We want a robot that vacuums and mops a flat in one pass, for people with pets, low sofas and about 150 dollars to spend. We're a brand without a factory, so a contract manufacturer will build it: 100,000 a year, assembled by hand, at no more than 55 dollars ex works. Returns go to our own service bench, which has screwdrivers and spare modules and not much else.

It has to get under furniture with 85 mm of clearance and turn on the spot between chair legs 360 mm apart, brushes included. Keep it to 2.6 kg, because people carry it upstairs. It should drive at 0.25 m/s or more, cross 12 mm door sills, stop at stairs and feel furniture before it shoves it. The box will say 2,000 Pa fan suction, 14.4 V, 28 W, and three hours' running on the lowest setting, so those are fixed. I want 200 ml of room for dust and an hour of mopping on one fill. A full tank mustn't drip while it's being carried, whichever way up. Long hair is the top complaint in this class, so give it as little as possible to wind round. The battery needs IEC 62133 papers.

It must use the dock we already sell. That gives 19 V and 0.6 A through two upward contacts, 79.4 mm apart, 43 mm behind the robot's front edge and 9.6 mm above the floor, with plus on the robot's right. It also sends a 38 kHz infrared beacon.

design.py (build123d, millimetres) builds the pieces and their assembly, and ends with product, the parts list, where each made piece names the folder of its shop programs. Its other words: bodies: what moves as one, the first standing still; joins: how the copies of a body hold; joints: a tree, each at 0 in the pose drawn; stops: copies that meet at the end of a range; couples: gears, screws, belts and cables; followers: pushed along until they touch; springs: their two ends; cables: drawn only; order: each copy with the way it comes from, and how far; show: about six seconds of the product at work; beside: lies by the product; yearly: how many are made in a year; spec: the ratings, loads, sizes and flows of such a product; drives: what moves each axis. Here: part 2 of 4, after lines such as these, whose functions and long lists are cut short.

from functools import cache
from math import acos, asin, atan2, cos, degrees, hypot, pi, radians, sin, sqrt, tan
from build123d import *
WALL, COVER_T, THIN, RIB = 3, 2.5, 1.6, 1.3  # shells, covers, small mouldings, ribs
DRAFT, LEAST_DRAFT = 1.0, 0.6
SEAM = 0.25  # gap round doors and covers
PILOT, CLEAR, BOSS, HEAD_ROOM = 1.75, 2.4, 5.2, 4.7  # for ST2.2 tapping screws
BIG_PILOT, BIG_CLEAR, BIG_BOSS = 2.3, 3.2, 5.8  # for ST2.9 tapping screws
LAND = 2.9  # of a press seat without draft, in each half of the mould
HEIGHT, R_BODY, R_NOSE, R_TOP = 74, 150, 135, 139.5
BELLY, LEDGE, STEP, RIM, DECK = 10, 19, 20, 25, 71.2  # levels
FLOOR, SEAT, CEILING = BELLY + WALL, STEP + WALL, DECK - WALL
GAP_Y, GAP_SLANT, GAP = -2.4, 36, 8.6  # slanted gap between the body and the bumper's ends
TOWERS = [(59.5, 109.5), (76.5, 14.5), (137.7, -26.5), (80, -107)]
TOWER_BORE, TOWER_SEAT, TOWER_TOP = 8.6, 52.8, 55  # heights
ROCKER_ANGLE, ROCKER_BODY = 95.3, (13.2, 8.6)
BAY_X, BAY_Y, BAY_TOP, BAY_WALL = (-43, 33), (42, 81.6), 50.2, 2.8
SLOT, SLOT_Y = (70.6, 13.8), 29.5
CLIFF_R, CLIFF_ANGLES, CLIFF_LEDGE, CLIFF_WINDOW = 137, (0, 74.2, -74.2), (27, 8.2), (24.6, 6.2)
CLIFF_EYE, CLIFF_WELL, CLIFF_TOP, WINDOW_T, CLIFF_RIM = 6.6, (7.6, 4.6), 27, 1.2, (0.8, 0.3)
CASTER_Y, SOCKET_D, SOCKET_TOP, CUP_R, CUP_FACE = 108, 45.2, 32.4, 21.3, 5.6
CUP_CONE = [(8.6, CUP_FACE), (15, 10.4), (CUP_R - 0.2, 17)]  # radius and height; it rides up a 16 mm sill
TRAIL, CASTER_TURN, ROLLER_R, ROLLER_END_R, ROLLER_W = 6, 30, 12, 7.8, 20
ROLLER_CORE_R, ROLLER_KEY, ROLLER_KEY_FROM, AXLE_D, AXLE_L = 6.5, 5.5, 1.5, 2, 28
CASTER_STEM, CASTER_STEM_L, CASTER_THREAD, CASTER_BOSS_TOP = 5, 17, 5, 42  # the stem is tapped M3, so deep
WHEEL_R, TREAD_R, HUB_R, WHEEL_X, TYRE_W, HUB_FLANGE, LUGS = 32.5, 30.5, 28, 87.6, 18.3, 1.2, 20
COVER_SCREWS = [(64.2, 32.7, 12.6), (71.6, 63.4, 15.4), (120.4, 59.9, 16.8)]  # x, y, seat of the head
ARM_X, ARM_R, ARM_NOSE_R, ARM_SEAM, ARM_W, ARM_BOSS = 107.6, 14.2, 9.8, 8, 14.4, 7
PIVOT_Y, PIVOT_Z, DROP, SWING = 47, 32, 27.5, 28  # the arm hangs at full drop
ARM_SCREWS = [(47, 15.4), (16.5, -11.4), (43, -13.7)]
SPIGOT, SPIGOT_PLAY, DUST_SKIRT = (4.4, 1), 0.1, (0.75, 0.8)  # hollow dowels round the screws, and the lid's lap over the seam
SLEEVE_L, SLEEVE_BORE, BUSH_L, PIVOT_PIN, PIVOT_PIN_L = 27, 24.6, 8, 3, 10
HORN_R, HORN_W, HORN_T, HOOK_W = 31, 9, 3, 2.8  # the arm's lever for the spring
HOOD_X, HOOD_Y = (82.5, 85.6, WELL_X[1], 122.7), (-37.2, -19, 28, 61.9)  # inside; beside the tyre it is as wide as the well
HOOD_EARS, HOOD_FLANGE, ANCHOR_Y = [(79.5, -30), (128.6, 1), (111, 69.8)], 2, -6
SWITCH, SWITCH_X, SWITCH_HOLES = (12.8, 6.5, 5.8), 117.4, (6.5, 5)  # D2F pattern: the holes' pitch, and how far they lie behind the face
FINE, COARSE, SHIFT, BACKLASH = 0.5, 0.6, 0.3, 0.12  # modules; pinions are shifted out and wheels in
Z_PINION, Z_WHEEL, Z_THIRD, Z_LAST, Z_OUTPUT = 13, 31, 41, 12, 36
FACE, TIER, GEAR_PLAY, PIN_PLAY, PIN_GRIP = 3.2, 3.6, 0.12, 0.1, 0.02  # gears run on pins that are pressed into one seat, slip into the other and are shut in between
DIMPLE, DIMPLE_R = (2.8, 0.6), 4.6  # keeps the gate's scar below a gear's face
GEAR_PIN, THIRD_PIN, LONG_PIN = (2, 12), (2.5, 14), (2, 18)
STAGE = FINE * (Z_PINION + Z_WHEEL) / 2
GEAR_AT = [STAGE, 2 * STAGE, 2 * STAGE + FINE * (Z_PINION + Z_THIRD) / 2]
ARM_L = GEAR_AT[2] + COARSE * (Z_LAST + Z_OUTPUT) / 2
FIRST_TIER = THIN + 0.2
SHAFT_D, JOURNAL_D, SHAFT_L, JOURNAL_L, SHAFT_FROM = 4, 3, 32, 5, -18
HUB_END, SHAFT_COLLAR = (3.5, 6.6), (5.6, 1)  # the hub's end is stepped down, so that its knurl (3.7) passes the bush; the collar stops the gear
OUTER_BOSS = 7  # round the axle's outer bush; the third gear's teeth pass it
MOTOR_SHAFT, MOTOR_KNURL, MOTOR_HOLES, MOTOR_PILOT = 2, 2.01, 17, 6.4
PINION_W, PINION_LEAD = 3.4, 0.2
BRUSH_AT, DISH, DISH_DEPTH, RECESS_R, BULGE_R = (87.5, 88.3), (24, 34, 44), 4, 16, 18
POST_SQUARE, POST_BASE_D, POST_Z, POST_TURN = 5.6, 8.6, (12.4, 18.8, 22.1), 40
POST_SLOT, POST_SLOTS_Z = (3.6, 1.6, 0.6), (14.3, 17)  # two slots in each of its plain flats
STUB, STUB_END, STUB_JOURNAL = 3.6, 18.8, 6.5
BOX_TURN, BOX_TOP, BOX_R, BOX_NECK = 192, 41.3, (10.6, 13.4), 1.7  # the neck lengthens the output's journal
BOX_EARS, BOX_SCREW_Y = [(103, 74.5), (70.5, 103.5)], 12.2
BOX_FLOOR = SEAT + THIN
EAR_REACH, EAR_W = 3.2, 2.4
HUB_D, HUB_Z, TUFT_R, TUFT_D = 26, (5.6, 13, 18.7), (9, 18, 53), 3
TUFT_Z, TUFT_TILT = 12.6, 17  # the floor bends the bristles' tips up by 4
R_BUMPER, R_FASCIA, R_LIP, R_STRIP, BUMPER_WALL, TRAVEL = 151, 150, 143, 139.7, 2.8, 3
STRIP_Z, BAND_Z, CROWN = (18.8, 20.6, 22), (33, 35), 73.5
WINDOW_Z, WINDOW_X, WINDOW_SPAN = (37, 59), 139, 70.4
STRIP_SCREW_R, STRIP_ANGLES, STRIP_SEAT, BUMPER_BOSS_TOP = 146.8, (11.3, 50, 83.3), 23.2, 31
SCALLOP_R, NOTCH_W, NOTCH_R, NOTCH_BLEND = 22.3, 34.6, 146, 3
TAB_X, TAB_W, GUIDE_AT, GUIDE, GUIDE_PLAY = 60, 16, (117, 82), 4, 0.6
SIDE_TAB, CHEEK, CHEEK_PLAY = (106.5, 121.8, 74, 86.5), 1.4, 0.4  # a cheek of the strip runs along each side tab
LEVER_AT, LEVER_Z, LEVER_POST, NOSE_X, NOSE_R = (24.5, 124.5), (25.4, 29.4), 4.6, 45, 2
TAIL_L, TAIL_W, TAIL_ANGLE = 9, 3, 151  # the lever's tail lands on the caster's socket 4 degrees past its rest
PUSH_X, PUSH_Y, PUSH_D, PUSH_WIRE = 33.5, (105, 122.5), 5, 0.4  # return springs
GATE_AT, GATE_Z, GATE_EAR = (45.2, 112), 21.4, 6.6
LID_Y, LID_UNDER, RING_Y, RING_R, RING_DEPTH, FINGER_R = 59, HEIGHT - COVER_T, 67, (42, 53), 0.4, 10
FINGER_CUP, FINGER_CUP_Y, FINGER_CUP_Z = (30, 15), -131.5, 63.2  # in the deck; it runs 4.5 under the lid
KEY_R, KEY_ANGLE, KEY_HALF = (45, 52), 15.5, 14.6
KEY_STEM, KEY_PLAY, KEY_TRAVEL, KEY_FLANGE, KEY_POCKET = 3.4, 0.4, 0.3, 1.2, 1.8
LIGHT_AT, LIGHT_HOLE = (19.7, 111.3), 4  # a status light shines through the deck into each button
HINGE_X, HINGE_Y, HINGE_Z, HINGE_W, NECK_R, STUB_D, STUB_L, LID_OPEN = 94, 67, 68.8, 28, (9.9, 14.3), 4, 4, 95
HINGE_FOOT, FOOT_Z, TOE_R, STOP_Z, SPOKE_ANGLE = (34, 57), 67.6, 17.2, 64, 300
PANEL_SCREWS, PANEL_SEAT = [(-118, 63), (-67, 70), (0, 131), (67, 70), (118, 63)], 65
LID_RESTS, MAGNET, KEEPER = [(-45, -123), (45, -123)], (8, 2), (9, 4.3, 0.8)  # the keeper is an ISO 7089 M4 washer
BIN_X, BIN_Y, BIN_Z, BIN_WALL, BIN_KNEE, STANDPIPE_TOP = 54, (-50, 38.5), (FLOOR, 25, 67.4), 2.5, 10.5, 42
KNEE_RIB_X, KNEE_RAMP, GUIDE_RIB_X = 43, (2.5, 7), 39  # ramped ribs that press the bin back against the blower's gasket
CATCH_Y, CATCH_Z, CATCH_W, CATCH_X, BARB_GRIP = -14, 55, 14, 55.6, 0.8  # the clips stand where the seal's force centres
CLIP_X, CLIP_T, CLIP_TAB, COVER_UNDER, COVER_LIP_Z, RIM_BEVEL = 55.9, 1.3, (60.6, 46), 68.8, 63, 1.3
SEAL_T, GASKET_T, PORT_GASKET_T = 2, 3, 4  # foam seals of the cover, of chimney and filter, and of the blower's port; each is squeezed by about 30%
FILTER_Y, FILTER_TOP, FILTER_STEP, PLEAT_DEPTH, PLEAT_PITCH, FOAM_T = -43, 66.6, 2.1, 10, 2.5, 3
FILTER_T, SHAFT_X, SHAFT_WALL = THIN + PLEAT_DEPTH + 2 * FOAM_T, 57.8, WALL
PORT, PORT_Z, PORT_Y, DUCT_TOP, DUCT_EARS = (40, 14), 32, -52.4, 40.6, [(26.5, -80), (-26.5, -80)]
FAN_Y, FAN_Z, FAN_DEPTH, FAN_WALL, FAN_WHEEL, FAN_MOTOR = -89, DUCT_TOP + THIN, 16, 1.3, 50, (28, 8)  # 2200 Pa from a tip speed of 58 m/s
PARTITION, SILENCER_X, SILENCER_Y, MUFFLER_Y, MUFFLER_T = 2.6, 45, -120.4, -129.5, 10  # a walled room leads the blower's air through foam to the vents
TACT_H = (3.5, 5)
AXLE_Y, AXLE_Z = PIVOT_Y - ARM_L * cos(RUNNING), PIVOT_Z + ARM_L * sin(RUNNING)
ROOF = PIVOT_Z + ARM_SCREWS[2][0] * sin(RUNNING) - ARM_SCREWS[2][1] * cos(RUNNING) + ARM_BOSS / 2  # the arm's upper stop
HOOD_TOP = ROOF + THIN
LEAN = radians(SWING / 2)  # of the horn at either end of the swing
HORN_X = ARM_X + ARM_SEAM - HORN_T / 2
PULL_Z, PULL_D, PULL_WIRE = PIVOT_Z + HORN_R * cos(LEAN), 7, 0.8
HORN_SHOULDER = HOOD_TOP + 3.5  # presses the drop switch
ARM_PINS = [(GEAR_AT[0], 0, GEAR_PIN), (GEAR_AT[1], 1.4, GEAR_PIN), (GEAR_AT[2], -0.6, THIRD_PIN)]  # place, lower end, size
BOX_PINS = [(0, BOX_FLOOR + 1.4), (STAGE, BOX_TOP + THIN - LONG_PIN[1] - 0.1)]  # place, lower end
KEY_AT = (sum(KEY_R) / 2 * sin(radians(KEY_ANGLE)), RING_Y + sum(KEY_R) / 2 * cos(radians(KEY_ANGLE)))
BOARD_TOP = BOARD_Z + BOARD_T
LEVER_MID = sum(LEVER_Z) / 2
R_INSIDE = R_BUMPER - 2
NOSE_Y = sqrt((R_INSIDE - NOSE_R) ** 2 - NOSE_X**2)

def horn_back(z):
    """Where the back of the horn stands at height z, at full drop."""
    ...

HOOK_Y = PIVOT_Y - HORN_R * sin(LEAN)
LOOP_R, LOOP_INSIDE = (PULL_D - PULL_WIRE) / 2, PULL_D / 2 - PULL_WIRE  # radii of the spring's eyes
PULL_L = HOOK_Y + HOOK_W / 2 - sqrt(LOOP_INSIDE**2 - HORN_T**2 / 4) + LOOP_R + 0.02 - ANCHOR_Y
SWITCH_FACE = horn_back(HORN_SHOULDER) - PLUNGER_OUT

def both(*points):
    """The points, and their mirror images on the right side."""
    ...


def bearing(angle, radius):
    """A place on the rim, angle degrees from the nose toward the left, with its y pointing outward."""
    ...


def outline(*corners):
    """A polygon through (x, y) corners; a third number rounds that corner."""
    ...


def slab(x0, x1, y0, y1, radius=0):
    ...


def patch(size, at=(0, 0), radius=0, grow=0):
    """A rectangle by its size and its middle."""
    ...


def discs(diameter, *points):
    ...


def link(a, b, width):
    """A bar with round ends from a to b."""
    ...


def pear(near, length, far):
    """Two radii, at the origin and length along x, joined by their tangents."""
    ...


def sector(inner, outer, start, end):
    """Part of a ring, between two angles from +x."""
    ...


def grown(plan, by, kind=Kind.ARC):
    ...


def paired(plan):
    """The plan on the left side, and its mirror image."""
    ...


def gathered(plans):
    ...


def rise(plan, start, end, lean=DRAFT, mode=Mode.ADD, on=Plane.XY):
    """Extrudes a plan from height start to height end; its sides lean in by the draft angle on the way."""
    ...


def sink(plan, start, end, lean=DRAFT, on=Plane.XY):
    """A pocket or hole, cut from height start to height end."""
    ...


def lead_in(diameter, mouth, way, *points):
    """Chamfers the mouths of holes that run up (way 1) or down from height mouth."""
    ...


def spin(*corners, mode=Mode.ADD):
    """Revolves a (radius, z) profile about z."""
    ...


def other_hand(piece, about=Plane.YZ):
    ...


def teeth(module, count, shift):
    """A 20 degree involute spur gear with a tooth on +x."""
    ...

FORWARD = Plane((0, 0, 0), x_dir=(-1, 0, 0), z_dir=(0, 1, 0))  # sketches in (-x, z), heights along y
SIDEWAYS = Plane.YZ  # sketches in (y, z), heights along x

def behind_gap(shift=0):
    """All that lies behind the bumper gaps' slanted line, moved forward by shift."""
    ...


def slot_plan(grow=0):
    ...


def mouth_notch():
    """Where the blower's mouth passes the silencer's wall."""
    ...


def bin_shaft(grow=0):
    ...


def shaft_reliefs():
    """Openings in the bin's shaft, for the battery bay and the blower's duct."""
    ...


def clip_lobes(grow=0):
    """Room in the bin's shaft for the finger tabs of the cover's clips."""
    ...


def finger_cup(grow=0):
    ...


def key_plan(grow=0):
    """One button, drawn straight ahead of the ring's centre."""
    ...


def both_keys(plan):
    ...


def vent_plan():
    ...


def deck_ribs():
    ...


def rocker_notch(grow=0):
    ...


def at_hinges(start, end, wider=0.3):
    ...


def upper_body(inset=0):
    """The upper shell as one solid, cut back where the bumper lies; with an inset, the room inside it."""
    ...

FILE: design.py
@cache
def make_upper_shell():
    towers, hinge_bed, slot = both(*TOWERS), HINGE_Z - STUB_D / 2 - 0.15, (HINGE_Y - NECK_R[1] - 0.4, HINGE_Y + 9)
    with BuildPart() as part:
        add(upper_body())
        add(upper_body(WALL), mode=Mode.SUBTRACT)
        # behind the bumper the wall stops 15 above the side cliff sensors, and over the sensor rail it is only a rim
        sink(slab(-160, 160, 13, 160), RIM - 1, CLIFF_TOP + 15)
        sink(slab(-160, 160, 50, 160), RIM - 1, CEILING - 2.5)
        rise(paired(deck_ribs()), CEILING - 8, CEILING + 1, -DRAFT)
        # the bin's shaft, with two ramped guide ribs
        rise(bin_shaft(SHAFT_WALL) + clip_lobes(2), CEILING + 1, RIM, LEAST_DRAFT)
        sink(bin_shaft() + clip_lobes(), DECK + 1, RIM - 1, LEAST_DRAFT)
        face = BIN_Y[1] + 0.05
        guide = outline((face + 2, BIN_Z[2] - 1), (face + 0.8, BIN_Z[2] - 1), (face + 0.12, BIN_Z[2] - 4), (face, BAY_TOP), (face + 2, BAY_TOP))
        for side in (1, -1):
            rise(guide, side * GUIDE_RIB_X, side * (GUIDE_RIB_X + THIN), 0, on=SIDEWAYS)
        add(shaft_reliefs(), mode=Mode.SUBTRACT)
        # a tongue shuts the silencer's wall over the blower's mouth
        rise(grown(mouth_notch(), -0.1) & patch((100, 2), (0, SILENCER_Y)), FAN_Z + FAN_DEPTH + 0.3, CEILING + 1, -LEAST_DRAFT)
        # bosses for the shell screws
        rise(discs(BIG_BOSS, *towers), TOWER_TOP, CEILING + 1, -DRAFT)
        sink(discs(BIG_PILOT, *towers), TOWER_TOP - 1, CEILING, 0)
        # cups for the panel's bosses
        rise(discs(9, *PANEL_SCREWS), CEILING + 1, PANEL_SEAT)
        sink(discs(BOSS + 0.8, *PANEL_SCREWS), DECK + 1, PANEL_SEAT + 1.5)
        sink(discs(CLEAR + 0.5, *PANEL_SCREWS), PANEL_SEAT - 1, DECK, 0)
        # button pockets and guides
        rise(discs(KEY_STEM + 3, *both(KEY_AT)), CEILING, CEILING - 3.5)
        sink(Pos(0, RING_Y) * sector(KEY_R[0] - 1.6, KEY_R[1] + 1.6, 90 - 2 * KEY_ANGLE, 90 + 2 * KEY_ANGLE), DECK + 1, DECK - KEY_POCKET, 0)
        sink(discs(KEY_STEM + 0.4, *both(KEY_AT)) + discs(LIGHT_HOLE, *both(LIGHT_AT)), CEILING - 4, DECK, 0)
        # a tub for each hinge, with troughs for its stubs; the tub's floor stops the open lid
        rise(at_hinges(HINGE_FOOT[0] - 2.5, slot[1] + 2, 2.8) + at_hinges(HINGE_Y - 4.4, HINGE_Y + 4.4, STUB_L + 2.3), CEILING + 1, STOP_Z)
        sink(at_hinges(HINGE_Y - STUB_D / 2 - 0.15, HINGE_Y + STUB_D / 2 + 0.15, STUB_L + 0.3), hinge_bed, DECK + 1, -DRAFT)
        sink(at_hinges(*slot), STOP_Z - 0.1, DECK + 1, -LEAST_DRAFT)
        sink(at_hinges(HINGE_FOOT[0] - 0.5, HINGE_Y - 10, 0.35), FOOT_Z - 0.3, DECK + 1, -LEAST_DRAFT)
        # the lid's rests with their magnets, and the posts that keep the drop switches on their pegs
        rise(discs(MAGNET[0] + 4, *LID_RESTS), DECK - 1, LID_UNDER, 0)
        sink(discs(MAGNET[0] + 0.15, *LID_RESTS), LID_UNDER, LID_UNDER - MAGNET[1] - 0.15, 0)
        rise(discs(3, *both((SWITCH_X + 4, SWITCH_FACE - SWITCH[1] / 2))), HOOD_TOP + SWITCH[2] + 0.3, CEILING + 1, -DRAFT)
        # the cup that lets a fingertip under the lid
        rise(finger_cup(2), CEILING + 1, FINGER_CUP_Z - 2, 3)
        sink(finger_cup(), DECK, FINGER_CUP_Z, 3)
        # power switch and exhaust vents
        sink(rocker_notch(), RIM - 1, RIM + ROCKER_BODY[1] + 0.2)
        sink(vent_plan(), -R_BODY - 1, -R_BODY + 12, DRAFT, FORWARD)
    return part.part


def ring_plan():
    return discs(2 * RING_R[1], (0, RING_Y)) - discs(2 * RING_R[0], (0, RING_Y))


def top_disc():
    """The disc that lid and panel are cut from, with its glossy ring."""
    with BuildPart() as part:
        with BuildSketch(Plane.XY.offset(LID_UNDER)):
            Circle(R_TOP)
        extrude(amount=COVER_T)
        fillet(part.edges().group_by(Axis.Z)[-1], 0.8)
        sink(ring_plan(), HEIGHT + 1, HEIGHT - RING_DEPTH, 0)
    return part.part


def make_lid():
    edge = LID_Y - SEAM
    with BuildPart() as part:
        add(top_disc())
        sink(outline((edge, HEIGHT + 1), (edge, HEIGHT - 0.9), (edge - 1.5, LID_UNDER - 1), (150, LID_UNDER - 1), (150, HEIGHT + 1)), -150, 150, 0, SIDEWAYS)
        sink(discs(2 * FINGER_R, (0, -R_TOP + 1)), LID_UNDER - 1, HEIGHT + 1, -DRAFT)
        sink(at_hinges(HINGE_FOOT[0] - 0.1, HINGE_FOOT[1] + 0.1, 0.1), LID_UNDER - 1, LID_UNDER + 0.2, 0)
        sink(discs(KEEPER[0] + 0.2, *LID_RESTS), LID_UNDER - 1, LID_UNDER + KEEPER[2] + 0.1, 0)
    return part.part


def make_front_panel():
    with BuildPart() as part:
        add(top_disc())
        sink(slab(-150, 150, -150, LID_Y + SEAM), LID_UNDER - 1, HEIGHT + 1, 0)
        sink(both_keys(key_plan()), LID_UNDER - 1, HEIGHT + 1, 0)
        # screw bosses, and the pads that keep the hinges down
        rise(discs(BOSS - 0.2, *PANEL_SCREWS), LID_UNDER + 1, PANEL_SEAT + 1.5)
        sink(discs(PILOT, *PANEL_SCREWS), PANEL_SEAT, LID_UNDER + 0.6, 0)
        rise(paired(gathered(patch((RIB, STUB_D), (HINGE_X + side * (HINGE_W + STUB_L) / 2, HINGE_Y)) for side in (1, -1))), LID_UNDER + 1, HINGE_Z + STUB_D / 2 + 0.15, 0)
    return part.part


def make_lid_hinge():
    """A gooseneck, drawn about its axis with x forward and y up; when the lid is open its toe meets the floor of its tub."""
    thick, middle, stop = NECK_R[1] - NECK_R[0], sum(NECK_R) / 2, STOP_Z - HINGE_Z
    neck = sector(*NECK_R, 171, SPOKE_ANGLE) + Rot(0, 0, SPOKE_ANGLE) * link((0, 0), (middle, 0), thick + 0.2)
    toe = Rot(0, 0, LID_OPEN) * (slab(-TOE_R, -middle + 1, stop - thick, stop) & discs(2 * TOE_R))
    (heel, front), sole = HINGE_FOOT, LID_UNDER + 0.2
    foot = Pos(-HINGE_Y, -HINGE_Z) * outline((heel, sole), (heel, sole - THIN), (front - 15, FOOT_Z), (front, FOOT_Z), (front, sole))
    with BuildPart() as part:
        for end in (1, -1):
            rise((neck + toe + foot) & slab(-50, 8.2, -20, 20), 0, end * HINGE_W / 2, LEAST_DRAFT)
            rise(discs(STUB_D), end * HINGE_W / 2, end * (HINGE_W / 2 + STUB_L), 0.7)
        chamfer(part.edges().group_by(Axis.Z)[0] + part.edges().group_by(Axis.Z)[-1], 0.3)
    return part.part


def make_button():
    """Of smoked plastic, so that it glows over its status light."""
    stem = (0, sum(KEY_R) / 2)
    with BuildPart() as part:
        rise(key_plan(-0.2), LID_UNDER, HEIGHT - RING_DEPTH, 0)
        chamfer(part.edges().group_by(Axis.Z)[-1], 0.3)
        rise(sector(KEY_R[0] - 1, KEY_R[1] + 1, 90 - KEY_HALF + 0.24, 90 + KEY_HALF - 0.24), LID_UNDER, LID_UNDER - KEY_FLANGE, 0)
        rise(discs(KEY_STEM, stem), LID_UNDER - 1, BOARD_TOP + TACT_H[1] + KEY_PLAY, LEAST_DRAFT)
    return part.part


# ================================================================ bumper
def strip_screws():
    return [tuple(bearing(side * angle, STRIP_SCREW_R).position)[:2] for angle in STRIP_ANGLES for side in (1, -1)]


def window_ends(gap=0):
    """The window's span in plan; it widens rearward for the core's draw."""
    return outline((-WINDOW_X - 3 + gap, 0), (WINDOW_X + 3 - gap, 0), (WINDOW_X - 5 - gap, 160), (-WINDOW_X + 5 + gap, 160))


@cache
def make_bumper():
    inner = R_FASCIA - BUMPER_WALL
    with BuildPart() as part:
        spin((R_INSIDE, RIM), (R_BUMPER, RIM), (R_BUMPER, BAND_Z[0]), (R_FASCIA, BAND_Z[1]), (R_FASCIA, CROWN - 1.4, 4.5), (R_LIP, CROWN),
             (R_LIP, CROWN - 2), (inner, CROWN - 3.1, 2.4), (inner, BAND_Z[1]), (R_INSIDE, BAND_Z[0] - 0.6))
        sink(behind_gap(GAP), RIM - 1, HEIGHT + 1, 0)
        with BuildPart(mode=Mode.PRIVATE) as opening:
            spin((inner - 1, WINDOW_Z[0] - 0.3), (R_FASCIA + 1, WINDOW_Z[0] + 0.1), (R_FASCIA + 1, WINDOW_Z[1] - 0.1), (inner - 1, WINDOW_Z[1] + 0.3))
            rise(window_ends(), RIM, HEIGHT, 0, Mode.INTERSECT)
        add(opening.part, mode=Mode.SUBTRACT)
        # screw bosses, and the ribs that ride on the chassis tabs
        rise(discs(BOSS, *strip_screws()), RIM, BUMPER_BOSS_TOP, -DRAFT)
        sink(discs(PILOT, *strip_screws()), RIM - 1, BUMPER_BOSS_TOP + 0.1, 0)
        ribs = slab(TAB_X - 0.7, TAB_X + 0.7, 128.5, 145) + slab(SIDE_TAB[1] - 1.9, SIDE_TAB[1] - 0.5, GUIDE_AT[1] - 3, 100)
        rise(paired(ribs & discs(2 * R_FASCIA)), RIM + 0.3, BUMPER_BOSS_TOP, -DRAFT)
    return part.part


def make_bumper_window():
    inner, (low, high) = R_FASCIA - BUMPER_WALL - 0.05, WINDOW_Z
    with BuildPart() as part:
        spin((R_FASCIA, low + 0.15), (R_FASCIA, high - 0.15), (inner, high + 0.05), (inner, high + 2), (inner - 1.4, high + 2.02), (inner - 1.4, high - 1.4), (inner + 0.3, high - 1.8),
             (inner + 0.3, low + 1.8), (inner - 1.4, low + 1.4), (inner - 1.4, low - 1.85), (inner, low - 1.7), (inner, low - 0.05))
        rise(window_ends(0.15) & sector(R_NOSE, R_BUMPER, 90 - WINDOW_SPAN, 90 + WINDOW_SPAN), RIM, HEIGHT, 0, Mode.INTERSECT)
    return part.part


def make_bumper_strip():
    notches = gathered(bearing(angle, 0) * slab(-NOTCH_W / 2, NOTCH_W / 2, 120, NOTCH_R + 4) for angle in CLIFF_ANGLES) & discs(2 * NOTCH_R)
    with BuildPart() as part:
        spin((R_STRIP, STRIP_Z[0]), (R_BUMPER - 0.1, STRIP_Z[1], 0.8), (R_BUMPER, RIM), (R_INSIDE, RIM), (R_INSIDE - 0.1, STRIP_Z[2]), (R_STRIP - 0.05, STRIP_Z[2]))
        sink(behind_gap(GAP), STRIP_Z[0] - 1, RIM + 1, LEAST_DRAFT)
        bays = grown(grown(notches, -2.5), 2.5) + discs(2 * SCALLOP_R, *both(BRUSH_AT)) + discs(2 * R_STRIP + 0.2)
        sink(grown(grown(bays, NOTCH_BLEND), -NOTCH_BLEND), STRIP_Z[0] - 1, RIM + 1, LEAST_DRAFT)
        rise(discs(6.8, *strip_screws()), STRIP_Z[2] - 0.5, RIM, 0)
        sink(discs(HEAD_ROOM, *strip_screws()), STRIP_Z[0], STRIP_SEAT)
        sink(discs(CLEAR, *strip_screws()), STRIP_Z[0], RIM + 1, 0)
        # the pegs hold the bumper against its springs, and the cheeks take knocks from the side
        cheek = slab(SIDE_TAB[1] + CHEEK_PLAY, SIDE_TAB[1] + CHEEK_PLAY + CHEEK, SIDE_TAB[2] - 2, 100) & discs(2 * R_FASCIA)
        rise(paired(patch((GUIDE, GUIDE), GUIDE_AT) + cheek), STRIP_Z[2] - 0.5, RIM - 0.1, 0)
    return part.part


@cache
def make_lever_left():
    """The bumper's paddle: a nose on the bumper, a peg in the spring, a flag in the light gate, and a tail that stops it while the bumper is off."""
    x, y = LEVER_AT
    beam = outline((x, PUSH_Y[1]), (NOSE_X + NOSE_R, PUSH_Y[1]), (NOSE_X + NOSE_R, NOSE_Y), (NOSE_X - NOSE_R, NOSE_Y), (NOSE_X - NOSE_R, y + 1.8, 2), (x, y + 1.8))
    flag = slab(GATE_AT[0] + 0.3, GATE_AT[0] + 1.5, GATE_AT[1] + 1.5, PUSH_Y[1] + 1)
    tail = Pos(x, y) * Rot(0, 0, TAIL_ANGLE) * link((0, 0), (TAIL_L, 0), TAIL_W)
    with BuildPart() as part:
        extrude(Plane.XY.offset(LEVER_MID) * (beam + flag + tail + discs(2 * NOSE_R, (NOSE_X, NOSE_Y)) + discs(8, LEVER_AT)), LEVER_MID - LEVER_Z[0], both=True)
        rise(discs(7.6, LEVER_AT) + (flag - beam), LEVER_Z[1], LEVER_Z[1] + 2, 0)
        sink(discs(LEVER_POST + 0.2, LEVER_AT), LEVER_Z[0] - 1, LEVER_Z[1] + 3, 0)
        rise(discs(PUSH_D - 2 * PUSH_WIRE - 0.6, (-PUSH_X, LEVER_MID)), PUSH_Y[1] + 1, PUSH_Y[1] - 3.5, 6, on=FORWARD)
    return part.part


def make_lever_right():
    return other_hand(make_lever_left())


def coil(diameter, wire, length):
    with BuildPart() as part:
        with BuildSketch():
            Circle(diameter / 2)
            Circle(diameter / 2 - wire, mode=Mode.SUBTRACT)
        extrude(amount=length)
    return part.part


def make_bumper_spring():
    return coil(PUSH_D, PUSH_WIRE, PUSH_Y[1] - PUSH_Y[0])


# ================================================================ gears
def make_motor_pinion():
    with BuildPart() as part:
        extrude(teeth(FINE, Z_PINION, SHIFT), PINION_W)
        sink(discs(MOTOR_SHAFT), -1, PINION_W + 1, 0)
        chamfer(part.faces().sort_by(Axis.Z)[0].inner_wires()[0].edges(), PINION_LEAD)
    return part.part


def make_cluster_gear():
    """31 teeth with a pinion of 13; wheel arms and brush gearboxes share it."""
    with BuildPart() as part:
        extrude(teeth(FINE, Z_WHEEL, -SHIFT), FACE)
        extrude(Plane.XY.offset(FACE) * teeth(FINE, Z_PINION, SHIFT), TIER)
        sink(discs(GEAR_PIN[0] + GEAR_PLAY), -1, FACE + TIER + 1, 0)
        sink(discs(DIMPLE[0], (DIMPLE_R, 0)), 0, DIMPLE[1], 10)
    return part.part


def make_third_gear():
    with BuildPart() as part:
        extrude(teeth(FINE, Z_THIRD, -SHIFT), FACE)
        extrude(Plane.XY.offset(FACE) * teeth(COARSE, Z_LAST, SHIFT), 2 * TIER - 0.2)
        sink(discs(THIRD_PIN[0] + GEAR_PLAY), -1, FACE + 2 * TIER, 0)
    return part.part


def make_output_gear():
    width = FACE + TIER - 0.2
    with BuildPart() as part:
        extrude(teeth(COARSE, Z_OUTPUT, -SHIFT), width)
        for face, floor in ((0, 2.1), (width, width - 2.1)):
            sink(discs(15.6) - discs(9.4), face, floor, 3)
        for face, floor in ((0, SHAFT_COLLAR[1]), (width, width - SHAFT_COLLAR[1])):
            sink(discs(SHAFT_COLLAR[0] + 0.3), face, floor, 0)
        sink(discs(SHAFT_D - 0.06), -1, width + 1, 0)
    return part.part


# ================================================================ wheel modules
def arm_plan(inset=0):
    return link((0, 0), (ARM_L, 0), 2 * (ARM_R - inset))


def arm_outline(inset=0):
    return arm_plan(inset) + discs(ARM_BOSS - 2 * inset, *ARM_SCREWS)


def horn_plan():
    """The lever for the spring; the finger that takes the spring's eye stands upright at full drop."""
    wide, shoulder, tip = HORN_W / cos(LEAN), HORN_SHOULDER, PULL_Z + 3.8
    back, front = HOOK_Y - HOOK_W / 2, HOOK_Y + HOOK_W / 2
    plan = outline((horn_back(PIVOT_Z), PIVOT_Z), (horn_back(shoulder), shoulder), (back, shoulder + 1.4, 1), (back, tip, 1), (front, tip, 1), (front, PULL_Z - 1.4, 1),
                   (horn_back(shoulder + 1) + wide, shoulder + 1), (horn_back(PIVOT_Z) + wide, PIVOT_Z))
    return Rot(0, 0, 180 - DROP) * Pos(-PIVOT_Y, -PIVOT_Z) * plan


@cache
def make_arm_case_left():
    """The inboard half of the gear arm, drawn with the pivot at the origin, x toward the axle and z outboard."""
    axle, rebate = (ARM_L, 0), ARM_SEAM - DUST_SKIRT[1] - 0.1
    with BuildPart() as part:
        rise(arm_outline(), rebate, 0, LEAST_DRAFT)
        rise(arm_outline(DUST_SKIRT[0] + 0.1), rebate, ARM_SEAM, 0)
        rise(horn_plan(), ARM_SEAM, ARM_SEAM - HORN_T, 0)
        sink(arm_plan(THIN) - discs(BOSS, *ARM_SCREWS), ARM_SEAM, THIN, LEAST_DRAFT)
        rise(discs(SPIGOT[0], *ARM_SCREWS), ARM_SEAM, ARM_SEAM + SPIGOT[1], 0)
        sink(discs(PILOT + 0.05, *ARM_SCREWS), ARM_SEAM + SPIGOT[1], 2.2, LEAST_DRAFT)
        # motor sleeve and motor face
        rise(discs(2 * ARM_R - 0.2), 0, -SLEEVE_L, LEAST_DRAFT)
        sink(discs(SLEEVE_BORE), 0, -SLEEVE_L - 1, -LEAST_DRAFT)
        sink(discs(MOTOR_PILOT + 0.1) + discs(3.2, (0, MOTOR_HOLES / 2), (0, -MOTOR_HOLES / 2)), -1, THIN + 1, 0)
        # thrust bosses with the gear pins' seats (the motor shuts the first), and the seat of the axle's bush
        rise(discs(5.4, (GEAR_AT[2], 0)), 0, ARM_PINS[2][1] - 1.2, 0)
        for (x, foot, (d, _)), height in zip(ARM_PINS, (FIRST_TIER, FIRST_TIER + TIER, FIRST_TIER + 0.2)):
            rise(discs(d + 2.4, (x, 0)), THIN - 1, height - 0.1)
            sink(discs(d - PIN_GRIP, (x, 0)), ARM_SEAM, foot, 0)
        rise(discs(9.4, axle), 0, THIN - BUSH_L + 0.2)
        sink(discs(5.95, axle), -BUSH_L, THIN + 1, 0)
        sink(discs(6.25, axle), THIN - BUSH_L, THIN - 2 * LAND, 4)
    return part.part

@cache
def make_arm_lid_left():
    """The outboard half of the gear arm."""
    axle, under, bush_end = (ARM_L, 0), ARM_W - THIN, SHAFT_FROM + SHAFT_L - JOURNAL_L + 4.2
    with BuildPart() as part:
        rise(arm_plan(), ARM_SEAM, ARM_SEAM + THIN, LEAST_DRAFT)
        rise(pear(ARM_NOSE_R, ARM_L, ARM_R - 0.05), ARM_SEAM, ARM_W, LEAST_DRAFT)
        fillet(part.edges().group_by(Axis.Z)[-1], 0.8)
        rise(discs(ARM_BOSS, *ARM_SCREWS), ARM_SEAM, ARM_W, LEAST_DRAFT)
        sink(pear(ARM_NOSE_R - THIN, ARM_L, ARM_R - THIN) - discs(ARM_BOSS - 0.2, *ARM_SCREWS), ARM_SEAM, under, LEAST_DRAFT)
        sink(discs(HEAD_ROOM - 0.2, *ARM_SCREWS), ARM_SEAM + SPIGOT[1] + THIN, ARM_W + 1, -LEAST_DRAFT)
        sink(discs(CLEAR, *ARM_SCREWS), ARM_SEAM - 1, ARM_W, 0)
        # two of the case's spigots locate the lid, whose skirt laps the seam
        rise(arm_outline() - arm_outline(DUST_SKIRT[0]) - grown(horn_plan(), 0.2), ARM_SEAM, ARM_SEAM - DUST_SKIRT[1], 0)
        sink(discs(SPIGOT[0] + SPIGOT_PLAY, *ARM_SCREWS[:2]) + discs(SPIGOT[0] + 0.4, ARM_SCREWS[2]), ARM_SEAM, ARM_SEAM + SPIGOT[1] + 0.05, 0)
        lead_in(SPIGOT[0] + SPIGOT_PLAY, ARM_SEAM, 1, *ARM_SCREWS[:2])
        # bosses for the gear pins, the pivot pin and the axle's outer bush
        for (x, foot, (d, length)), top in zip(ARM_PINS, (FIRST_TIER, FIRST_TIER + TIER, FIRST_TIER + TIER)):
            rise(discs(d + 2.4, (x, 0)), under + 1, top + FACE + TIER + 0.15)
            sink(discs(d + PIN_PLAY, (x, 0)), ARM_SEAM, foot + length + 0.2, 0)
            lead_in(d + PIN_PLAY, top + FACE + TIER + 0.15, 1, (x, 0))
        rise(discs(6.2), under + 1, ARM_W - 2 * LAND)
        sink(discs(PIVOT_PIN - 0.05), ARM_SEAM - 1, ARM_W + 1, 0)
        rise(discs(OUTER_BOSS, axle), under + 1, bush_end - LAND)
        sink(discs(4.95, axle), ARM_SEAM, bush_end, 0)
        sink(discs(JOURNAL_D + 0.4, axle), ARM_SEAM, ARM_W + 1, 0)
    return part.part


def make_arm_case_right():
    return other_hand(make_arm_case_left(), Plane.XZ)


def make_arm_lid_right():
    return other_hand(make_arm_lid_left(), Plane.XZ)


def shaft_profile():
    r, small, end, shoulder, seat = SHAFT_D / 2, JOURNAL_D / 2, HUB_END[0] / 2, SHAFT_L - JOURNAL_L, FIRST_TIER - SHAFT_FROM
    ring = [(r, seat), (SHAFT_COLLAR[0] / 2, seat), (SHAFT_COLLAR[0] / 2, seat + SHAFT_COLLAR[1]), (r, seat + SHAFT_COLLAR[1])]
    return [(0, 0), (end - 0.3, 0), (end, 0.5), (end, HUB_END[1]), (r, HUB_END[1] + 0.5), *ring, (r, shoulder - 0.8), (small, shoulder), (small, SHAFT_L - 0.4), (small - 0.3, SHAFT_L), (0, SHAFT_L)]


def pin_profile(d, length):
    r, head, high = d / 2, 0.875 * d, 0.4 * d
    return [(0, -length), (r - 0.3, -length), (r, 0.5 - length), (r, 0), (head, 0), (head, high - 0.4), (head - 0.4, high), (0, high)]


def make_wheel_shaft():
    """Knurled where the hub and the output gear are pressed on; only the thin end passes the bush."""
    with BuildPart() as part:
        spin(*shaft_profile())
    return part.part


def make_pivot_pin():
    """Headed, and knurled where the arm's lid grips it."""
    with BuildPart() as part:
        spin(*pin_profile(PIVOT_PIN, PIVOT_PIN_L))
    return part.part


@cache
def make_wheel_hub():
    """Drawn from its closed inboard face."""
    width, floor, boss_top = HUB_FLANGE + TYRE_W, ARM_X - WHEEL_X + SHAFT_FROM, ARM_X - WHEEL_X + THIN - BUSH_L - 0.3
    with BuildPart() as part:
        spin((0, 0), (HUB_R + 1.6, 0, 0.6), (HUB_R + 1.6, HUB_FLANGE), (HUB_R, HUB_FLANGE), (HUB_R - 0.25, width), (HUB_R - 2.6, width), (HUB_R - 2.9, 2.8, 1), (0, 2.8))
        sink((discs(49) - discs(47)) + (discs(12) - discs(10)), -1, 0.4, 0)
        # boss, hair shield and spokes
        rise(gathered(Rot(0, 0, 60 * k) * slab(5.8, HUB_R - 1.2, -0.9, 0.9) for k in range(6)), 1, width - 3, LEAST_DRAFT)
        rise(discs(13.6) - discs(9.8), 1, width - 1)
        rise(discs(7.8), 1, boss_top)
        rise(discs(10.4), 1, 4.5, 0)
        sink(discs(HUB_END[0] - 0.04), width, floor, 0)
        sink(discs(SHAFT_D + 0.22), boss_top, floor + 2 * LAND + 0.4, 1.5)
    return part.part


def make_tyre():
    """Two rows of block lugs, half a pitch apart, moulded over the hub's rim."""
    pitch = 360 / LUGS
    with BuildPart() as part:
        for end, turn in ((0, 0), (TYRE_W, pitch / 2)):
            lugs = gathered(sector(TREAD_R - 1, WHEEL_R, turn + pitch * (k - 0.26), turn + pitch * (k + 0.26)) for k in range(LUGS))
            rise(discs(2 * TREAD_R) + lugs, TYRE_W / 2, end, LEAST_DRAFT)
        spin((0, 0), (HUB_R, 0), (HUB_R - 0.25, TYRE_W), (0, TYRE_W), mode=Mode.SUBTRACT)
    return part.part


@cache
def hood_body(wall=0):
    """The room inside the wheel hood, or with a wall, the hood as one solid."""
    x0, x1, x2, x3 = HOOD_X[0] - wall, HOOD_X[1] - wall, HOOD_X[2] + wall, HOOD_X[3] + wall
    y0, y1, y2, y3 = HOOD_Y[0] - wall, HOOD_Y[1] - wall, HOOD_Y[2] - wall, HOOD_Y[3] + wall
    nose_x, nose_y = ARM_X + ARM_SEAM + THIN + 0.7 + wall, PIVOT_Y + ARM_NOSE_R + 0.8 + wall
    with BuildPart() as part:
        rise(slab(x1, x2, y0, HOOD_Y[2] + 6), SEAT, HEIGHT, LEAST_DRAFT)
        arch = discs(2 * (WHEEL_R + 1.5 + wall), (AXLE_Y, AXLE_Z)) + slab(-60, 20, 0, AXLE_Z + 3) + slab(20, 60, 0, AXLE_Z + 17 + wall)
        rise(arch, x1 - 1, x2 + 1, 0, Mode.INTERSECT, SIDEWAYS)
        rise(outline((x2 - 4, y1), (x3, y1), (x3, nose_y), (nose_x, nose_y), (nose_x, y3), (x0, y3), (x0, y2), (x2 - 4, y2)), SEAT, ROOF + wall, LEAST_DRAFT)
    return part.part


def sleeve_arch():
    jambs = outline((PIVOT_Y - ARM_R + 0.02, PIVOT_Z), (PIVOT_Y + ARM_R - 0.02, PIVOT_Z), (PIVOT_Y + ARM_R + 0.2, SEAT - 1), (PIVOT_Y - ARM_R - 0.2, SEAT - 1))
    return discs(2 * ARM_R, (PIVOT_Y, PIVOT_Z)) + jambs


def pivot_hole():
    return discs(PIVOT_PIN + 0.2, (PIVOT_Y, PIVOT_Z))


def switch_pegs():
    return [(SWITCH_X + side * SWITCH_HOLES[0] / 2, SWITCH_FACE - SWITCH_HOLES[1]) for side in (1, -1)]


@cache
def make_wheel_hood_left():
    """Holds the arm's two bearings, its stops, the spring's anchor and the drop switch."""
    top = SEAT + HOOD_FLANGE
    roots = [(HOOD_X[1], HOOD_EARS[0][1]), (HOOD_X[3], HOOD_EARS[1][1]), (HOOD_EARS[2][0], HOOD_Y[3]), (HOOD_X[0], 29.2), (HOOD_X[0], 64.4), (COVER_SCREWS[2][0] - 1, COVER_SCREWS[2][1] - 1)]
    with BuildPart() as part:
        add(hood_body(THIN))
        for ear, root in zip(HOOD_EARS, roots):
            rise(link(ear, root, 6.6), SEAT, top, 0)
        for (x, y, seat), root in zip(COVER_SCREWS, roots[3:]):
            rise(link((x, y), root, BOSS - 0.2), SEAT, top, 0)
            rise(discs(BOSS - 0.3, (x, y)), SEAT, seat + 1.5, LEAST_DRAFT)
        add(hood_body(), mode=Mode.SUBTRACT)
        sink(discs(CLEAR, *HOOD_EARS), SEAT - 1, top + 1, 0)
        sink(discs(PILOT, *COVER_SCREWS), BELLY, top + 0.1, 0)
        # bearings: an arch over the motor sleeve, and the pivot pin's hole
        sink(sleeve_arch(), HOOD_X[0] + 1, HOOD_X[0] - THIN - 0.6, 0, SIDEWAYS)
        sink(pivot_hole(), HOOD_X[3] - 1, HOOD_X[3] + 3, 0, SIDEWAYS)
        # the horn's slot ends the drop; the post takes the spring's eye, and the pegs the switch
        sink(slab(HORN_X - HORN_T / 2 - 0.3, HORN_X + HORN_T / 2 + 0.3, horn_back(HOOD_TOP), 2 * PIVOT_Y - horn_back(HOOD_TOP) + 0.8), ROOF - 1, HOOD_TOP + 1, 0)
        post = discs(3.2, (HORN_X, ANCHOR_Y + PULL_WIRE / 2 + 1.62))
        rise(post, PULL_Z, HOOD_TOP - 1, -DRAFT)
        rise(post, PULL_Z, CEILING - 0.3)
        rise(slab(HORN_X - 1, HORN_X + 1, ANCHOR_Y - 4, ANCHOR_Y + 2), PULL_Z - 0.6, HOOD_TOP - 1, -DRAFT)
        rise(slab(HORN_X - 0.9, HORN_X + 0.9, ANCHOR_Y + 2, ANCHOR_Y + 8), PULL_Z - PULL_D / 2 - 0.4, HOOD_TOP - 1, -DRAFT)
        rise(gathered(discs(1.9, peg) & patch((1.6, 2), peg) for peg in switch_pegs()), HOOD_TOP - 1, HOOD_TOP + 3, 0)
    return part.part


def make_wheel_hood_right():
    return other_hand(make_wheel_hood_left())


def make_wheel_spring():
    with BuildPart() as part:
        add(Pos(0, 0, LOOP_R + 1.3) * coil(PULL_D, PULL_WIRE, PULL_L - 2 * LOOP_R - 2.6))
        eyes = [(0, LOOP_R), (0, PULL_L - LOOP_R)]
        rise((discs(PULL_D, *eyes) - discs(2 * LOOP_INSIDE, *eyes)) & slab(-PULL_D, PULL_D, 0, PULL_L), -PULL_WIRE / 2, PULL_WIRE / 2, 0, on=Plane.XZ)
    return part.part


# ================================================================ side brush drives
def box_plan(grow=0):
    """The gearbox's outline: the output at the origin, the motor along x."""
    return pear(BOX_R[0] + grow, 2 * STAGE, BOX_R[1] + grow)


def box_screws():
    return [(0, BOX_SCREW_Y), (0, -BOX_SCREW_Y)]


@cache
def make_brush_case_left():
    """Its underside is the round recess for the brush's hub."""
    rim = BELLY + DISH_DEPTH
    ears = [tuple(((Pos(*BRUSH_AT) * Rot(0, 0, BOX_TURN)).inverse() * Pos(*ear)).position)[:2] for ear in BOX_EARS]
    with BuildPart() as part:
        rise(discs(2 * RECESS_R), SEAT, rim)
        rise(discs(2 * RECESS_R) + box_plan() + gathered(link((0, 0), ear, 6.6) for ear in ears), SEAT, BOX_FLOOR, 0)
        rise(box_plan() + discs(BOSS, *box_screws()), BOX_FLOOR, BOX_TOP)
        sink(box_plan(-THIN), BOX_TOP, BOX_FLOOR)
        spin((0, rim - 1), (14.7, rim - 1), (14.6, rim + 0.6), (13.4, SEAT - 2.2), (10.4, SEAT - 1.2), (10.3, SEAT - 0.5), (7.2, SEAT - 0.5), (7.1, SEAT), (0, SEAT), mode=Mode.SUBTRACT)
        rise(discs(4.4, (STAGE, 0)) + discs(STUB_JOURNAL + 3), BOX_FLOOR - 1, BOX_FLOOR + BOX_NECK, 0)
        sink(discs(STUB_JOURNAL + 0.2) + discs(CLEAR, *ears), SEAT - 3, BOX_FLOOR + BOX_NECK, 0)
        sink(discs(LONG_PIN[0] - PIN_GRIP, (STAGE, 0)), BOX_FLOOR + BOX_NECK, BOX_PINS[1][1], 0)
        sink(discs(PILOT + 0.05, *box_screws()), BOX_TOP, BOX_FLOOR + 7, 0.8)
    return part.part


def make_brush_case_right():
    return other_hand(make_brush_case_left(), Plane.XZ)


def brush_tier(k):
    """The height of the gearbox's k-th wheel, from the output up."""
    return BOX_FLOOR + BOX_NECK + 0.1 + k * TIER


def make_brush_cover():
    """Carries the motor, the upper bearing of the output's pin, and the other pin's seat, which the motor shuts."""
    motor, top, pin_top = (2 * STAGE, 0), BOX_TOP + THIN, BOX_PINS[0][1] + LONG_PIN[1] + 0.3
    with BuildPart() as part:
        rise(box_plan() + discs(BOSS, *box_screws()), BOX_TOP, top, 0)
        rise((box_plan(-THIN - 0.15) - box_plan(-THIN - 1.2)) & slab(2 * STAGE + 5, 50, -20, 20), BOX_TOP, BOX_TOP - 1.5, 0)
        rise(discs(4.4), BOX_TOP, brush_tier(2) + FACE + 0.1)
        rise(discs(4.4, (STAGE, 0)), BOX_TOP, brush_tier(3) + FACE + 0.2, 0)
        rise(discs(4.6), top, pin_top + 1.1, 0)
        sink(discs(LONG_PIN[0] + GEAR_PLAY), BOX_FLOOR, pin_top, 0)
        sink(discs(LONG_PIN[0] + PIN_PLAY, (STAGE, 0)), BOX_FLOOR, top, 0)
        lead_in(LONG_PIN[0] + GEAR_PLAY, brush_tier(2) + FACE + 0.1, 1)
        lead_in(LONG_PIN[0] + PIN_PLAY, brush_tier(3) + FACE + 0.2, 1, (STAGE, 0))
        sink(discs(MOTOR_PILOT + 0.1, motor) + discs(3.2, (motor[0], MOTOR_HOLES / 2), (motor[0], -MOTOR_HOLES / 2)) + discs(CLEAR, *box_screws()), top + 1, BOX_TOP - 0.5, 0)
    return part.part


def make_brush_gear():
    """The output gear; its square stub turns the post. It runs in the case, and by the pin pressed into it in the cover, 15 mm higher."""
    with BuildPart() as part:
        extrude(Plane.XY.offset(brush_tier(0)) * teeth(FINE, Z_WHEEL, -SHIFT), FACE)
        rise(discs(STUB_JOURNAL), brush_tier(0), POST_Z[2], 0)
        rise(Rot(0, 0, POST_TURN) * patch((STUB + 0.3, STUB + 0.3), radius=0.5), POST_Z[2], STUB_END, LEAST_DRAFT)
        rise(discs(5.2), brush_tier(0), brush_tier(1) - 0.1, 0)
        sink(discs(LONG_PIN[0] - 2 * PIN_GRIP), brush_tier(1), BOX_PINS[0][1], 0)
        sink(discs(PILOT), brush_tier(1), STUB_END - 1, 0)
        sink(discs(DIMPLE[0], (DIMPLE_R, 0)), brush_tier(0) + FACE, brush_tier(0) + FACE - DIMPLE[1], 10)
    return part.part


def make_brush_post():
    """The square post that a brush clicks onto, with two catch ears."""
    tip, shoulder, top = POST_Z
    with BuildPart() as part:
        rise(discs(POST_BASE_D), top, shoulder)
        rise(patch((POST_SQUARE, POST_SQUARE), radius=0.5), shoulder, tip, LEAST_DRAFT)
        for side in (1, -1):
            ear = [(2.2, tip + 2), (EAR_REACH, tip + 0.4), (EAR_REACH, tip - 0.6), (2.6, tip - 2.2), (2.2, tip - 2.2)]
            rise(outline(*[(side * x, z) for x, z in ear]), -EAR_W / 2, EAR_W / 2, 0, on=Plane.XZ)
            sink(gathered(patch(POST_SLOT[:2], (0, z)) for z in POST_SLOTS_Z), side * POST_SQUARE / 2, side * (POST_SQUARE / 2 - POST_SLOT[2]), 0, FORWARD)
        sink(patch((STUB + 0.4, STUB + 0.4), radius=0.4), top, STUB_END, LEAST_DRAFT)
        sink(discs(CLEAR - 0.1), top, tip - 0.1, 0)
    return part.part


def tuft_places():
    return [Rot(0, 0, 120 * k) * Pos(0, 0, TUFT_Z) * Rot(0, 90 + TUFT_TILT, 0) for k in range(3)]


def make_bristle_tuft():
    with BuildPart() as part:
        rise(discs(TUFT_D), TUFT_R[0], TUFT_R[1] + 1, 0)
        for reach, thick, wide in ((TUFT_R[1] + 1, TUFT_D, TUFT_D + 0.01), (TUFT_R[2], 2.2, 11)):
            with BuildSketch(Plane.XY.offset(reach)):
                Ellipse(thick / 2 - 0.05, wide / 2 - 0.05)
        loft()
    return part.part


def make_brush_hub():
    """A dome with three sleeves, moulded round the tufts; the post's ears click into the wider end of its square socket."""
    (low, back, high), tip = HUB_Z, POST_Z[0]
    with BuildPart() as part:
        spin((0, low), (HUB_D / 2 - 0.3, low, 3.2), (HUB_D / 2, back + 0.6), (HUB_D / 2 - 2, back + 0.6), (HUB_D / 2 - 2.1, back), (4.9, back), (4.8, high), (0, high))
        for place in tuft_places():
            add(place * Pos(0, 0, sum(TUFT_R[:2]) / 2) * Cylinder(TUFT_D / 2 + 1.1, TUFT_R[1] - TUFT_R[0], mode=Mode.PRIVATE))
        add([place * make_bristle_tuft() for place in tuft_places()], mode=Mode.SUBTRACT)
        sink(patch((POST_SQUARE + 0.2, POST_SQUARE + 0.2), radius=0.4), high + 0.3, tip - 2.8, LEAST_DRAFT)
        notch = outline((0, tip + 1.3), (POST_SQUARE / 2, tip + 1.3), (EAR_REACH + 0.05, tip + 0.5), (EAR_REACH + 0.05, tip - 0.7), (POST_SQUARE / 2 - 0.1, tip - 2.3), (0, tip - 2.3))
        for across in (Plane.XZ, Plane.YZ):
            sink(paired(notch), -EAR_W / 2 - 0.2, EAR_W / 2 + 0.2, 0, across)
        sink(gathered(sector(5.9, 10.4, 120 * k + 24, 120 * k + 96) for k in range(3)), back, low + 3, 3)
    return part.part


# ================================================================ caster
def roller_pocket(grow=0):
    return slab(-ROLLER_W / 2 - 0.8 - grow, ROLLER_W / 2 + 0.8 + grow, -20, 30) & discs(2 * (19 + grow)) & discs(2 * (22 + grow), (0, TRAIL - ROLLER_R - 1 + 22))


@cache
def cup_body(inset=0):
    top, (face, knee, waist) = 2 * ROLLER_R + (1 if inset else 0), CUP_CONE
    with BuildPart() as part:
        spin((0, CUP_FACE + inset), (face[0] - 0.3 * inset, CUP_FACE + inset, 8 - inset), (knee[0] - 0.7 * inset, knee[1] + 0.75 * inset, 10 - inset),
             (waist[0] - inset, waist[1] + 0.4 * inset, 5 - inset), (CUP_R - inset, top), (0, top))
    return part.part


def make_caster_cup():
    """Drawn about the swivel axis, with the roller trailing toward +y."""
    roof = 2 * ROLLER_R + 0.8
    with BuildPart() as part:
        rise(roller_pocket(THIN), CUP_FACE, 2 * ROLLER_R, 0.7)
        rise(slab(-CUP_R, CUP_R, TRAIL - 3, TRAIL + 3), CUP_FACE, ROLLER_R + 2.8)
        add(cup_body(THIN / 2), mode=Mode.INTERSECT)
        add(cup_body() - cup_body(THIN))
        rise(roller_pocket(THIN - 0.25), 2 * ROLLER_R, roof + THIN, 0.7)
        rise(discs(9), roof + 1, SOCKET_TOP)
        sink(roller_pocket(), CUP_FACE - 1, roof, 0.7)
        sink(discs(CASTER_STEM - 0.06), roof - 1, SOCKET_TOP + 1, 0)
        sink(discs(CASTER_STEM + 0.3), SOCKET_TOP, roof + 2 * LAND, 5)
        # the axle clicks past two lips into its seats
        throat = outline((TRAIL - 1.6, 0), (TRAIL + 1.6, 0), (TRAIL + 1.5, ROLLER_R - 2.4), (TRAIL + 0.8, ROLLER_R - 1), (TRAIL + 0.8, ROLLER_R),
                         (TRAIL - 0.8, ROLLER_R), (TRAIL - 0.8, ROLLER_R - 1), (TRAIL - 1.5, ROLLER_R - 2.4))
        sink(throat + discs(AXLE_D + 0.02, (TRAIL, ROLLER_R)), -AXLE_L / 2 - 0.3, AXLE_L / 2 + 0.3, 0, SIDEWAYS)
    return part.part


@cache
def barrel():
    with BuildPart() as part:
        with BuildSketch(Plane.XZ):
            with BuildLine():
                ThreePointArc((ROLLER_END_R, -ROLLER_W / 2), (ROLLER_R, 0), (ROLLER_END_R, ROLLER_W / 2))
                Polyline((ROLLER_END_R, ROLLER_W / 2), (0, ROLLER_W / 2), (0, -ROLLER_W / 2), (ROLLER_END_R, -ROLLER_W / 2))
            make_face()
        revolve(axis=Axis.Z)
    return part.part


def roller_keys(end):
    return gathered(Rot(0, 0, 120 * k + (60 if end < 0 else 0)) * slab(ROLLER_CORE_R - 1.2, ROLLER_R + 1, -ROLLER_KEY / 2, ROLLER_KEY / 2) for k in range(3))


@cache
def make_roller_core():
    """Three keys at each end lock the tyre, and show through it."""
    with BuildPart() as part:
        for end in (1, -1):
            rise(discs(2 * ROLLER_CORE_R), 0, end * ROLLER_W / 2, LEAST_DRAFT)
            rise(roller_keys(end), end * ROLLER_KEY_FROM, end * ROLLER_W / 2)
        add(barrel(), mode=Mode.INTERSECT)
        for end in (1, -1):
            sink(discs(10) - discs(5), end * ROLLER_W / 2, end * 1.5)
            rise(discs(4.4), end * ROLLER_W / 2, end * (ROLLER_W / 2 + 0.4), 0)
            sink(discs(AXLE_D + 0.2), end * LAND, end * ROLLER_W, -0.7)
        sink(discs(AXLE_D + 0.2), -LAND, LAND, 0)
    return part.part


def make_roller_tyre():
    with BuildPart() as part:
        add(barrel())
        for end in (1, -1):
            sink(discs(2 * ROLLER_CORE_R), 0, end * ROLLER_W / 2, LEAST_DRAFT)
            sink(roller_keys(end), end * ROLLER_KEY_FROM, end * ROLLER_W / 2)
    return part.part


def make_caster_stem():
    """Knurled where the cup is pressed on, and tapped for the screw that hangs it in the chassis."""
    r, length = CASTER_STEM / 2, CASTER_STEM_L
    with BuildPart() as part:
        spin((0, -length), (r - 0.3, -length), (r, 0.5 - length), (r, -0.2), (r - 0.2, 0), (0, 0))
        sink(discs(2.5), 1, -CASTER_THREAD - 1.5, 0)
        sink(discs(3), 1, -CASTER_THREAD, 0)
    return part.part


# ================================================================ dust bin and air path
def bin_plan(inset=0, front=BIN_Y[1]):
    return slab(-BIN_X + inset, BIN_X - inset, BIN_Y[0] + inset, front - inset, 4 - inset)


@cache
def bin_body(inset=0):
    """The bin as one solid, stepped over the suction chimney; with an inset, its room."""
    top = BIN_Z[2]
    with BuildPart() as part:
        rise(bin_plan(inset), top, BIN_Z[0] + inset, LEAST_DRAFT)
        sink(slab(-70, 70, BIN_KNEE - inset, 50), BIN_Z[0], BIN_Z[1] + inset)
    return part.part


def standpipe_plan():
    return slab(-SLOT[0] / 2, SLOT[0] / 2, SLOT_Y - SLOT[1] / 2, SLOT_Y + SLOT[1] / 2 - 0.6, 2)


def port_plan(grow=0):
    """The way from the bin to the blower, in (-x, z)."""
    return patch(PORT, (0, PORT_Z), 2, grow)


@cache
def make_dust_bin():
    standpipe, (floor, _, rim), inside = standpipe_plan(), BIN_Z, BIN_X - BIN_WALL
    front, gasket = FILTER_Y + FILTER_T, FILTER_Y + PLEAT_DEPTH - GASKET_T / 2
    with BuildPart() as part:
        add(bin_body())
        add(bin_body(BIN_WALL), mode=Mode.SUBTRACT)
        sink(bin_plan(BIN_WALL - RIM_BEVEL) - patch((2 * BIN_X, GASKET_T + 1), (0, gasket)), rim, rim - RIM_BEVEL - 0.1, 45)  # a narrow rim seals with little force
        rise(grown(standpipe, THIN) & slab(-70, 70, 0, BIN_Y[1] - 0.9), BIN_Z[1] + 1, STANDPIPE_TOP, LEAST_DRAFT)
        sink(standpipe, BIN_Z[1] - 1, STANDPIPE_TOP + 1, LEAST_DRAFT)
        # the filter's guides: a stop behind it, a key that only its narrow back clears, and a rib ahead of it
        for y, reach in ((FILTER_Y - 1.45, 4), (FILTER_Y + 4, FILTER_STEP - 0.3), (front + 1.45, 3)):
            rise(paired(slab(inside - reach, inside + 0.6, y - THIN / 2, y + THIN / 2)), rim - 2, floor + 1, -0.5)
        rise(paired(slab(BIN_X - 1, CATCH_X, CATCH_Y - CATCH_W / 2, CATCH_Y + CATCH_W / 2)), rim, CATCH_Z, LEAST_DRAFT)
        bars = gathered(patch((THIN, PORT[1] + 2), (k * PORT[0] / 4, PORT_Z)) for k in (-1, 0, 1))  # the gasket slides over them
        sink(port_plan() - bars, BIN_Y[0] - 1, BIN_Y[0] + 3.5, 0, FORWARD)
        # chamfers lead it past the blower's gasket and the chassis' ribs
        for y, run in ((BIN_Y[0], 2.6), (BIN_KNEE + 0.1, -1.6)):
            sink(outline((y, floor + 1.5 * abs(run)), (y + run, floor), (y, floor)), -BIN_X, BIN_X, 0, SIDEWAYS)
    return part.part


def finger_wells(grow=0):
    return paired(patch((18, 30), (13, 0), 5, grow))


def clip_windows():
    return paired(slab(BIN_X, CLIP_X, CATCH_Y - CATCH_W / 2, CATCH_Y + CATCH_W / 2))


def clip_profile():
    """In (x, z): a spring leaf with a barb, which flares into a tab for a fingertip."""
    (tab_x, tab_z), edge, barb = CLIP_TAB, CLIP_X + CLIP_T, CATCH_X - BARB_GRIP
    return outline((CLIP_X, COVER_UNDER), (edge, COVER_UNDER), (edge + 0.15, CATCH_Z - 2.4), (tab_x, tab_z + 0.7), (tab_x + 0.02, tab_z), (tab_x - CLIP_T, tab_z),
                   (barb, CATCH_Z - 0.6), (barb, CATCH_Z), (CLIP_X - 0.14, CATCH_Z))


def make_bin_cover():
    """Two wells lift the bin out, and a fingertip under either tab unclips the cover with 2 N.

    Its lip fits the dust room ahead of the filter's guides; turned round, it lands on the filter.
    """
    under, edge, inset = COVER_UNDER, CLIP_X + CLIP_T, BIN_WALL + 0.2
    lip = (bin_plan(inset) - grown(bin_plan(inset), -THIN)) & slab(-BIN_X, BIN_X, FILTER_Y + FILTER_T + 2.5, BIN_Y[1])
    with BuildPart() as part:
        rise(slab(-edge, edge, *BIN_Y, 4), under, under + BIN_WALL, 0)
        rise(lip, under, COVER_LIP_Z)
        rise(finger_wells(THIN), under, under - 11, 3)
        sink(finger_wells(), under + BIN_WALL, under - 11 + THIN, 3)
        sink(clip_windows(), under - 1, under + 3, 0)
        rise(paired(clip_profile()), 1 - CATCH_Y - CATCH_W / 2, CATCH_W / 2 - 1 - CATCH_Y, 0, on=Plane.XZ)
    return part.part


def make_bin_seal():
    """A ring on the bin's rim, with a bar that meets the filter's gasket."""
    bar = patch((2 * BIN_X, GASKET_T + 4), (0, FILTER_Y + PLEAT_DEPTH - GASKET_T / 2))
    with BuildPart() as part:
        extrude(bin_plan() - (bin_plan(BIN_WALL + 0.2) - bar), SEAL_T)
    return part.part


def filter_plan(inset=0):
    """Across the bin, in (x, z)."""
    low, high, half = BIN_Z[0] + BIN_WALL, FILTER_TOP, BIN_X - BIN_WALL - 0.15 - inset
    foot = half - (high - low) * tan(radians(LEAST_DRAFT))
    return outline((-foot, low + inset), (foot, low + inset), (half, high - inset), (-half, high - inset))


def make_filter_frame():
    """A stepped tray: the pleated element is glued into its narrow back, against a grid, and foam and sponge lie in its wide front."""
    panes = gathered(patch((21.5, 20), (23.1 * (i - 1.5), (BIN_Z[0] + BIN_WALL + FILTER_TOP) / 2 + 22.4 * (j - 0.5)), 2) for i in range(4) for j in range(2))
    with BuildPart() as part:
        rise(filter_plan(), FILTER_T, PLEAT_DEPTH, LEAST_DRAFT)
        rise(filter_plan(FILTER_STEP), PLEAT_DEPTH, 0, LEAST_DRAFT)
        sink(filter_plan(THIN), FILTER_T, THIN + PLEAT_DEPTH, LEAST_DRAFT)
        sink(filter_plan(FILTER_STEP + RIB), THIN + PLEAT_DEPTH, THIN, LEAST_DRAFT)
        sink(panes, -1, FILTER_T, 0)
    return part.part


def make_filter_gasket():
    """Stretched round the frame's back, it seals on the bin's walls and floor."""
    with BuildPart() as part:
        extrude(grown(filter_plan(), GASKET_T + 0.1 - FILTER_STEP) - filter_plan(FILTER_STEP), GASKET_T)
    return part.part


def make_filter_foam():
    with BuildPart() as part:
        extrude(filter_plan(THIN - 0.3), FOAM_T)
    return part.part


def make_inlet_gasket():
    with BuildPart() as part:
        extrude(slot_plan(GASKET_T + 0.05) - slot_plan(), GASKET_T)
    return part.part


def make_blower_gasket():
    with BuildPart() as part:
        extrude(port_plan(PORT_GASKET_T + 0.05) - port_plan(), PORT_GASKET_T)
    return part.part


def make_exhaust_foam():
    """In (-x, z); notched round the deck's finger cup."""
    half, notch = SILENCER_X - PARTITION / 2 + 0.4, FINGER_CUP[0] / 2 + 1.4
    with BuildPart() as part:
        extrude(slab(-half, half, SEAT - 0.5, CEILING + 0.5) - slab(-notch, notch, FINGER_CUP_Z - 1.5, HEIGHT), MUFFLER_T)
    return part.part


def duct_plan(grow=0):
    half = PORT[0] / 2 + grow
    return discs(2 * half, (0, FAN_Y)) + slab(-half, half, FAN_Y, PORT_Y - 1)


@cache
def duct_room():
    """The passage from the port to the blower's neck; it narrows for the core's draw."""
    with BuildPart() as part:
        rise(port_plan(), PORT_Y, FAN_Y - PORT[0] / 2 - 1, 0.5, on=FORWARD)
        rise(duct_plan() + slab(-PORT[0], PORT[0], FAN_Y + 1, 0), SEAT, DUCT_TOP, 0, Mode.INTERSECT)
    return part.part
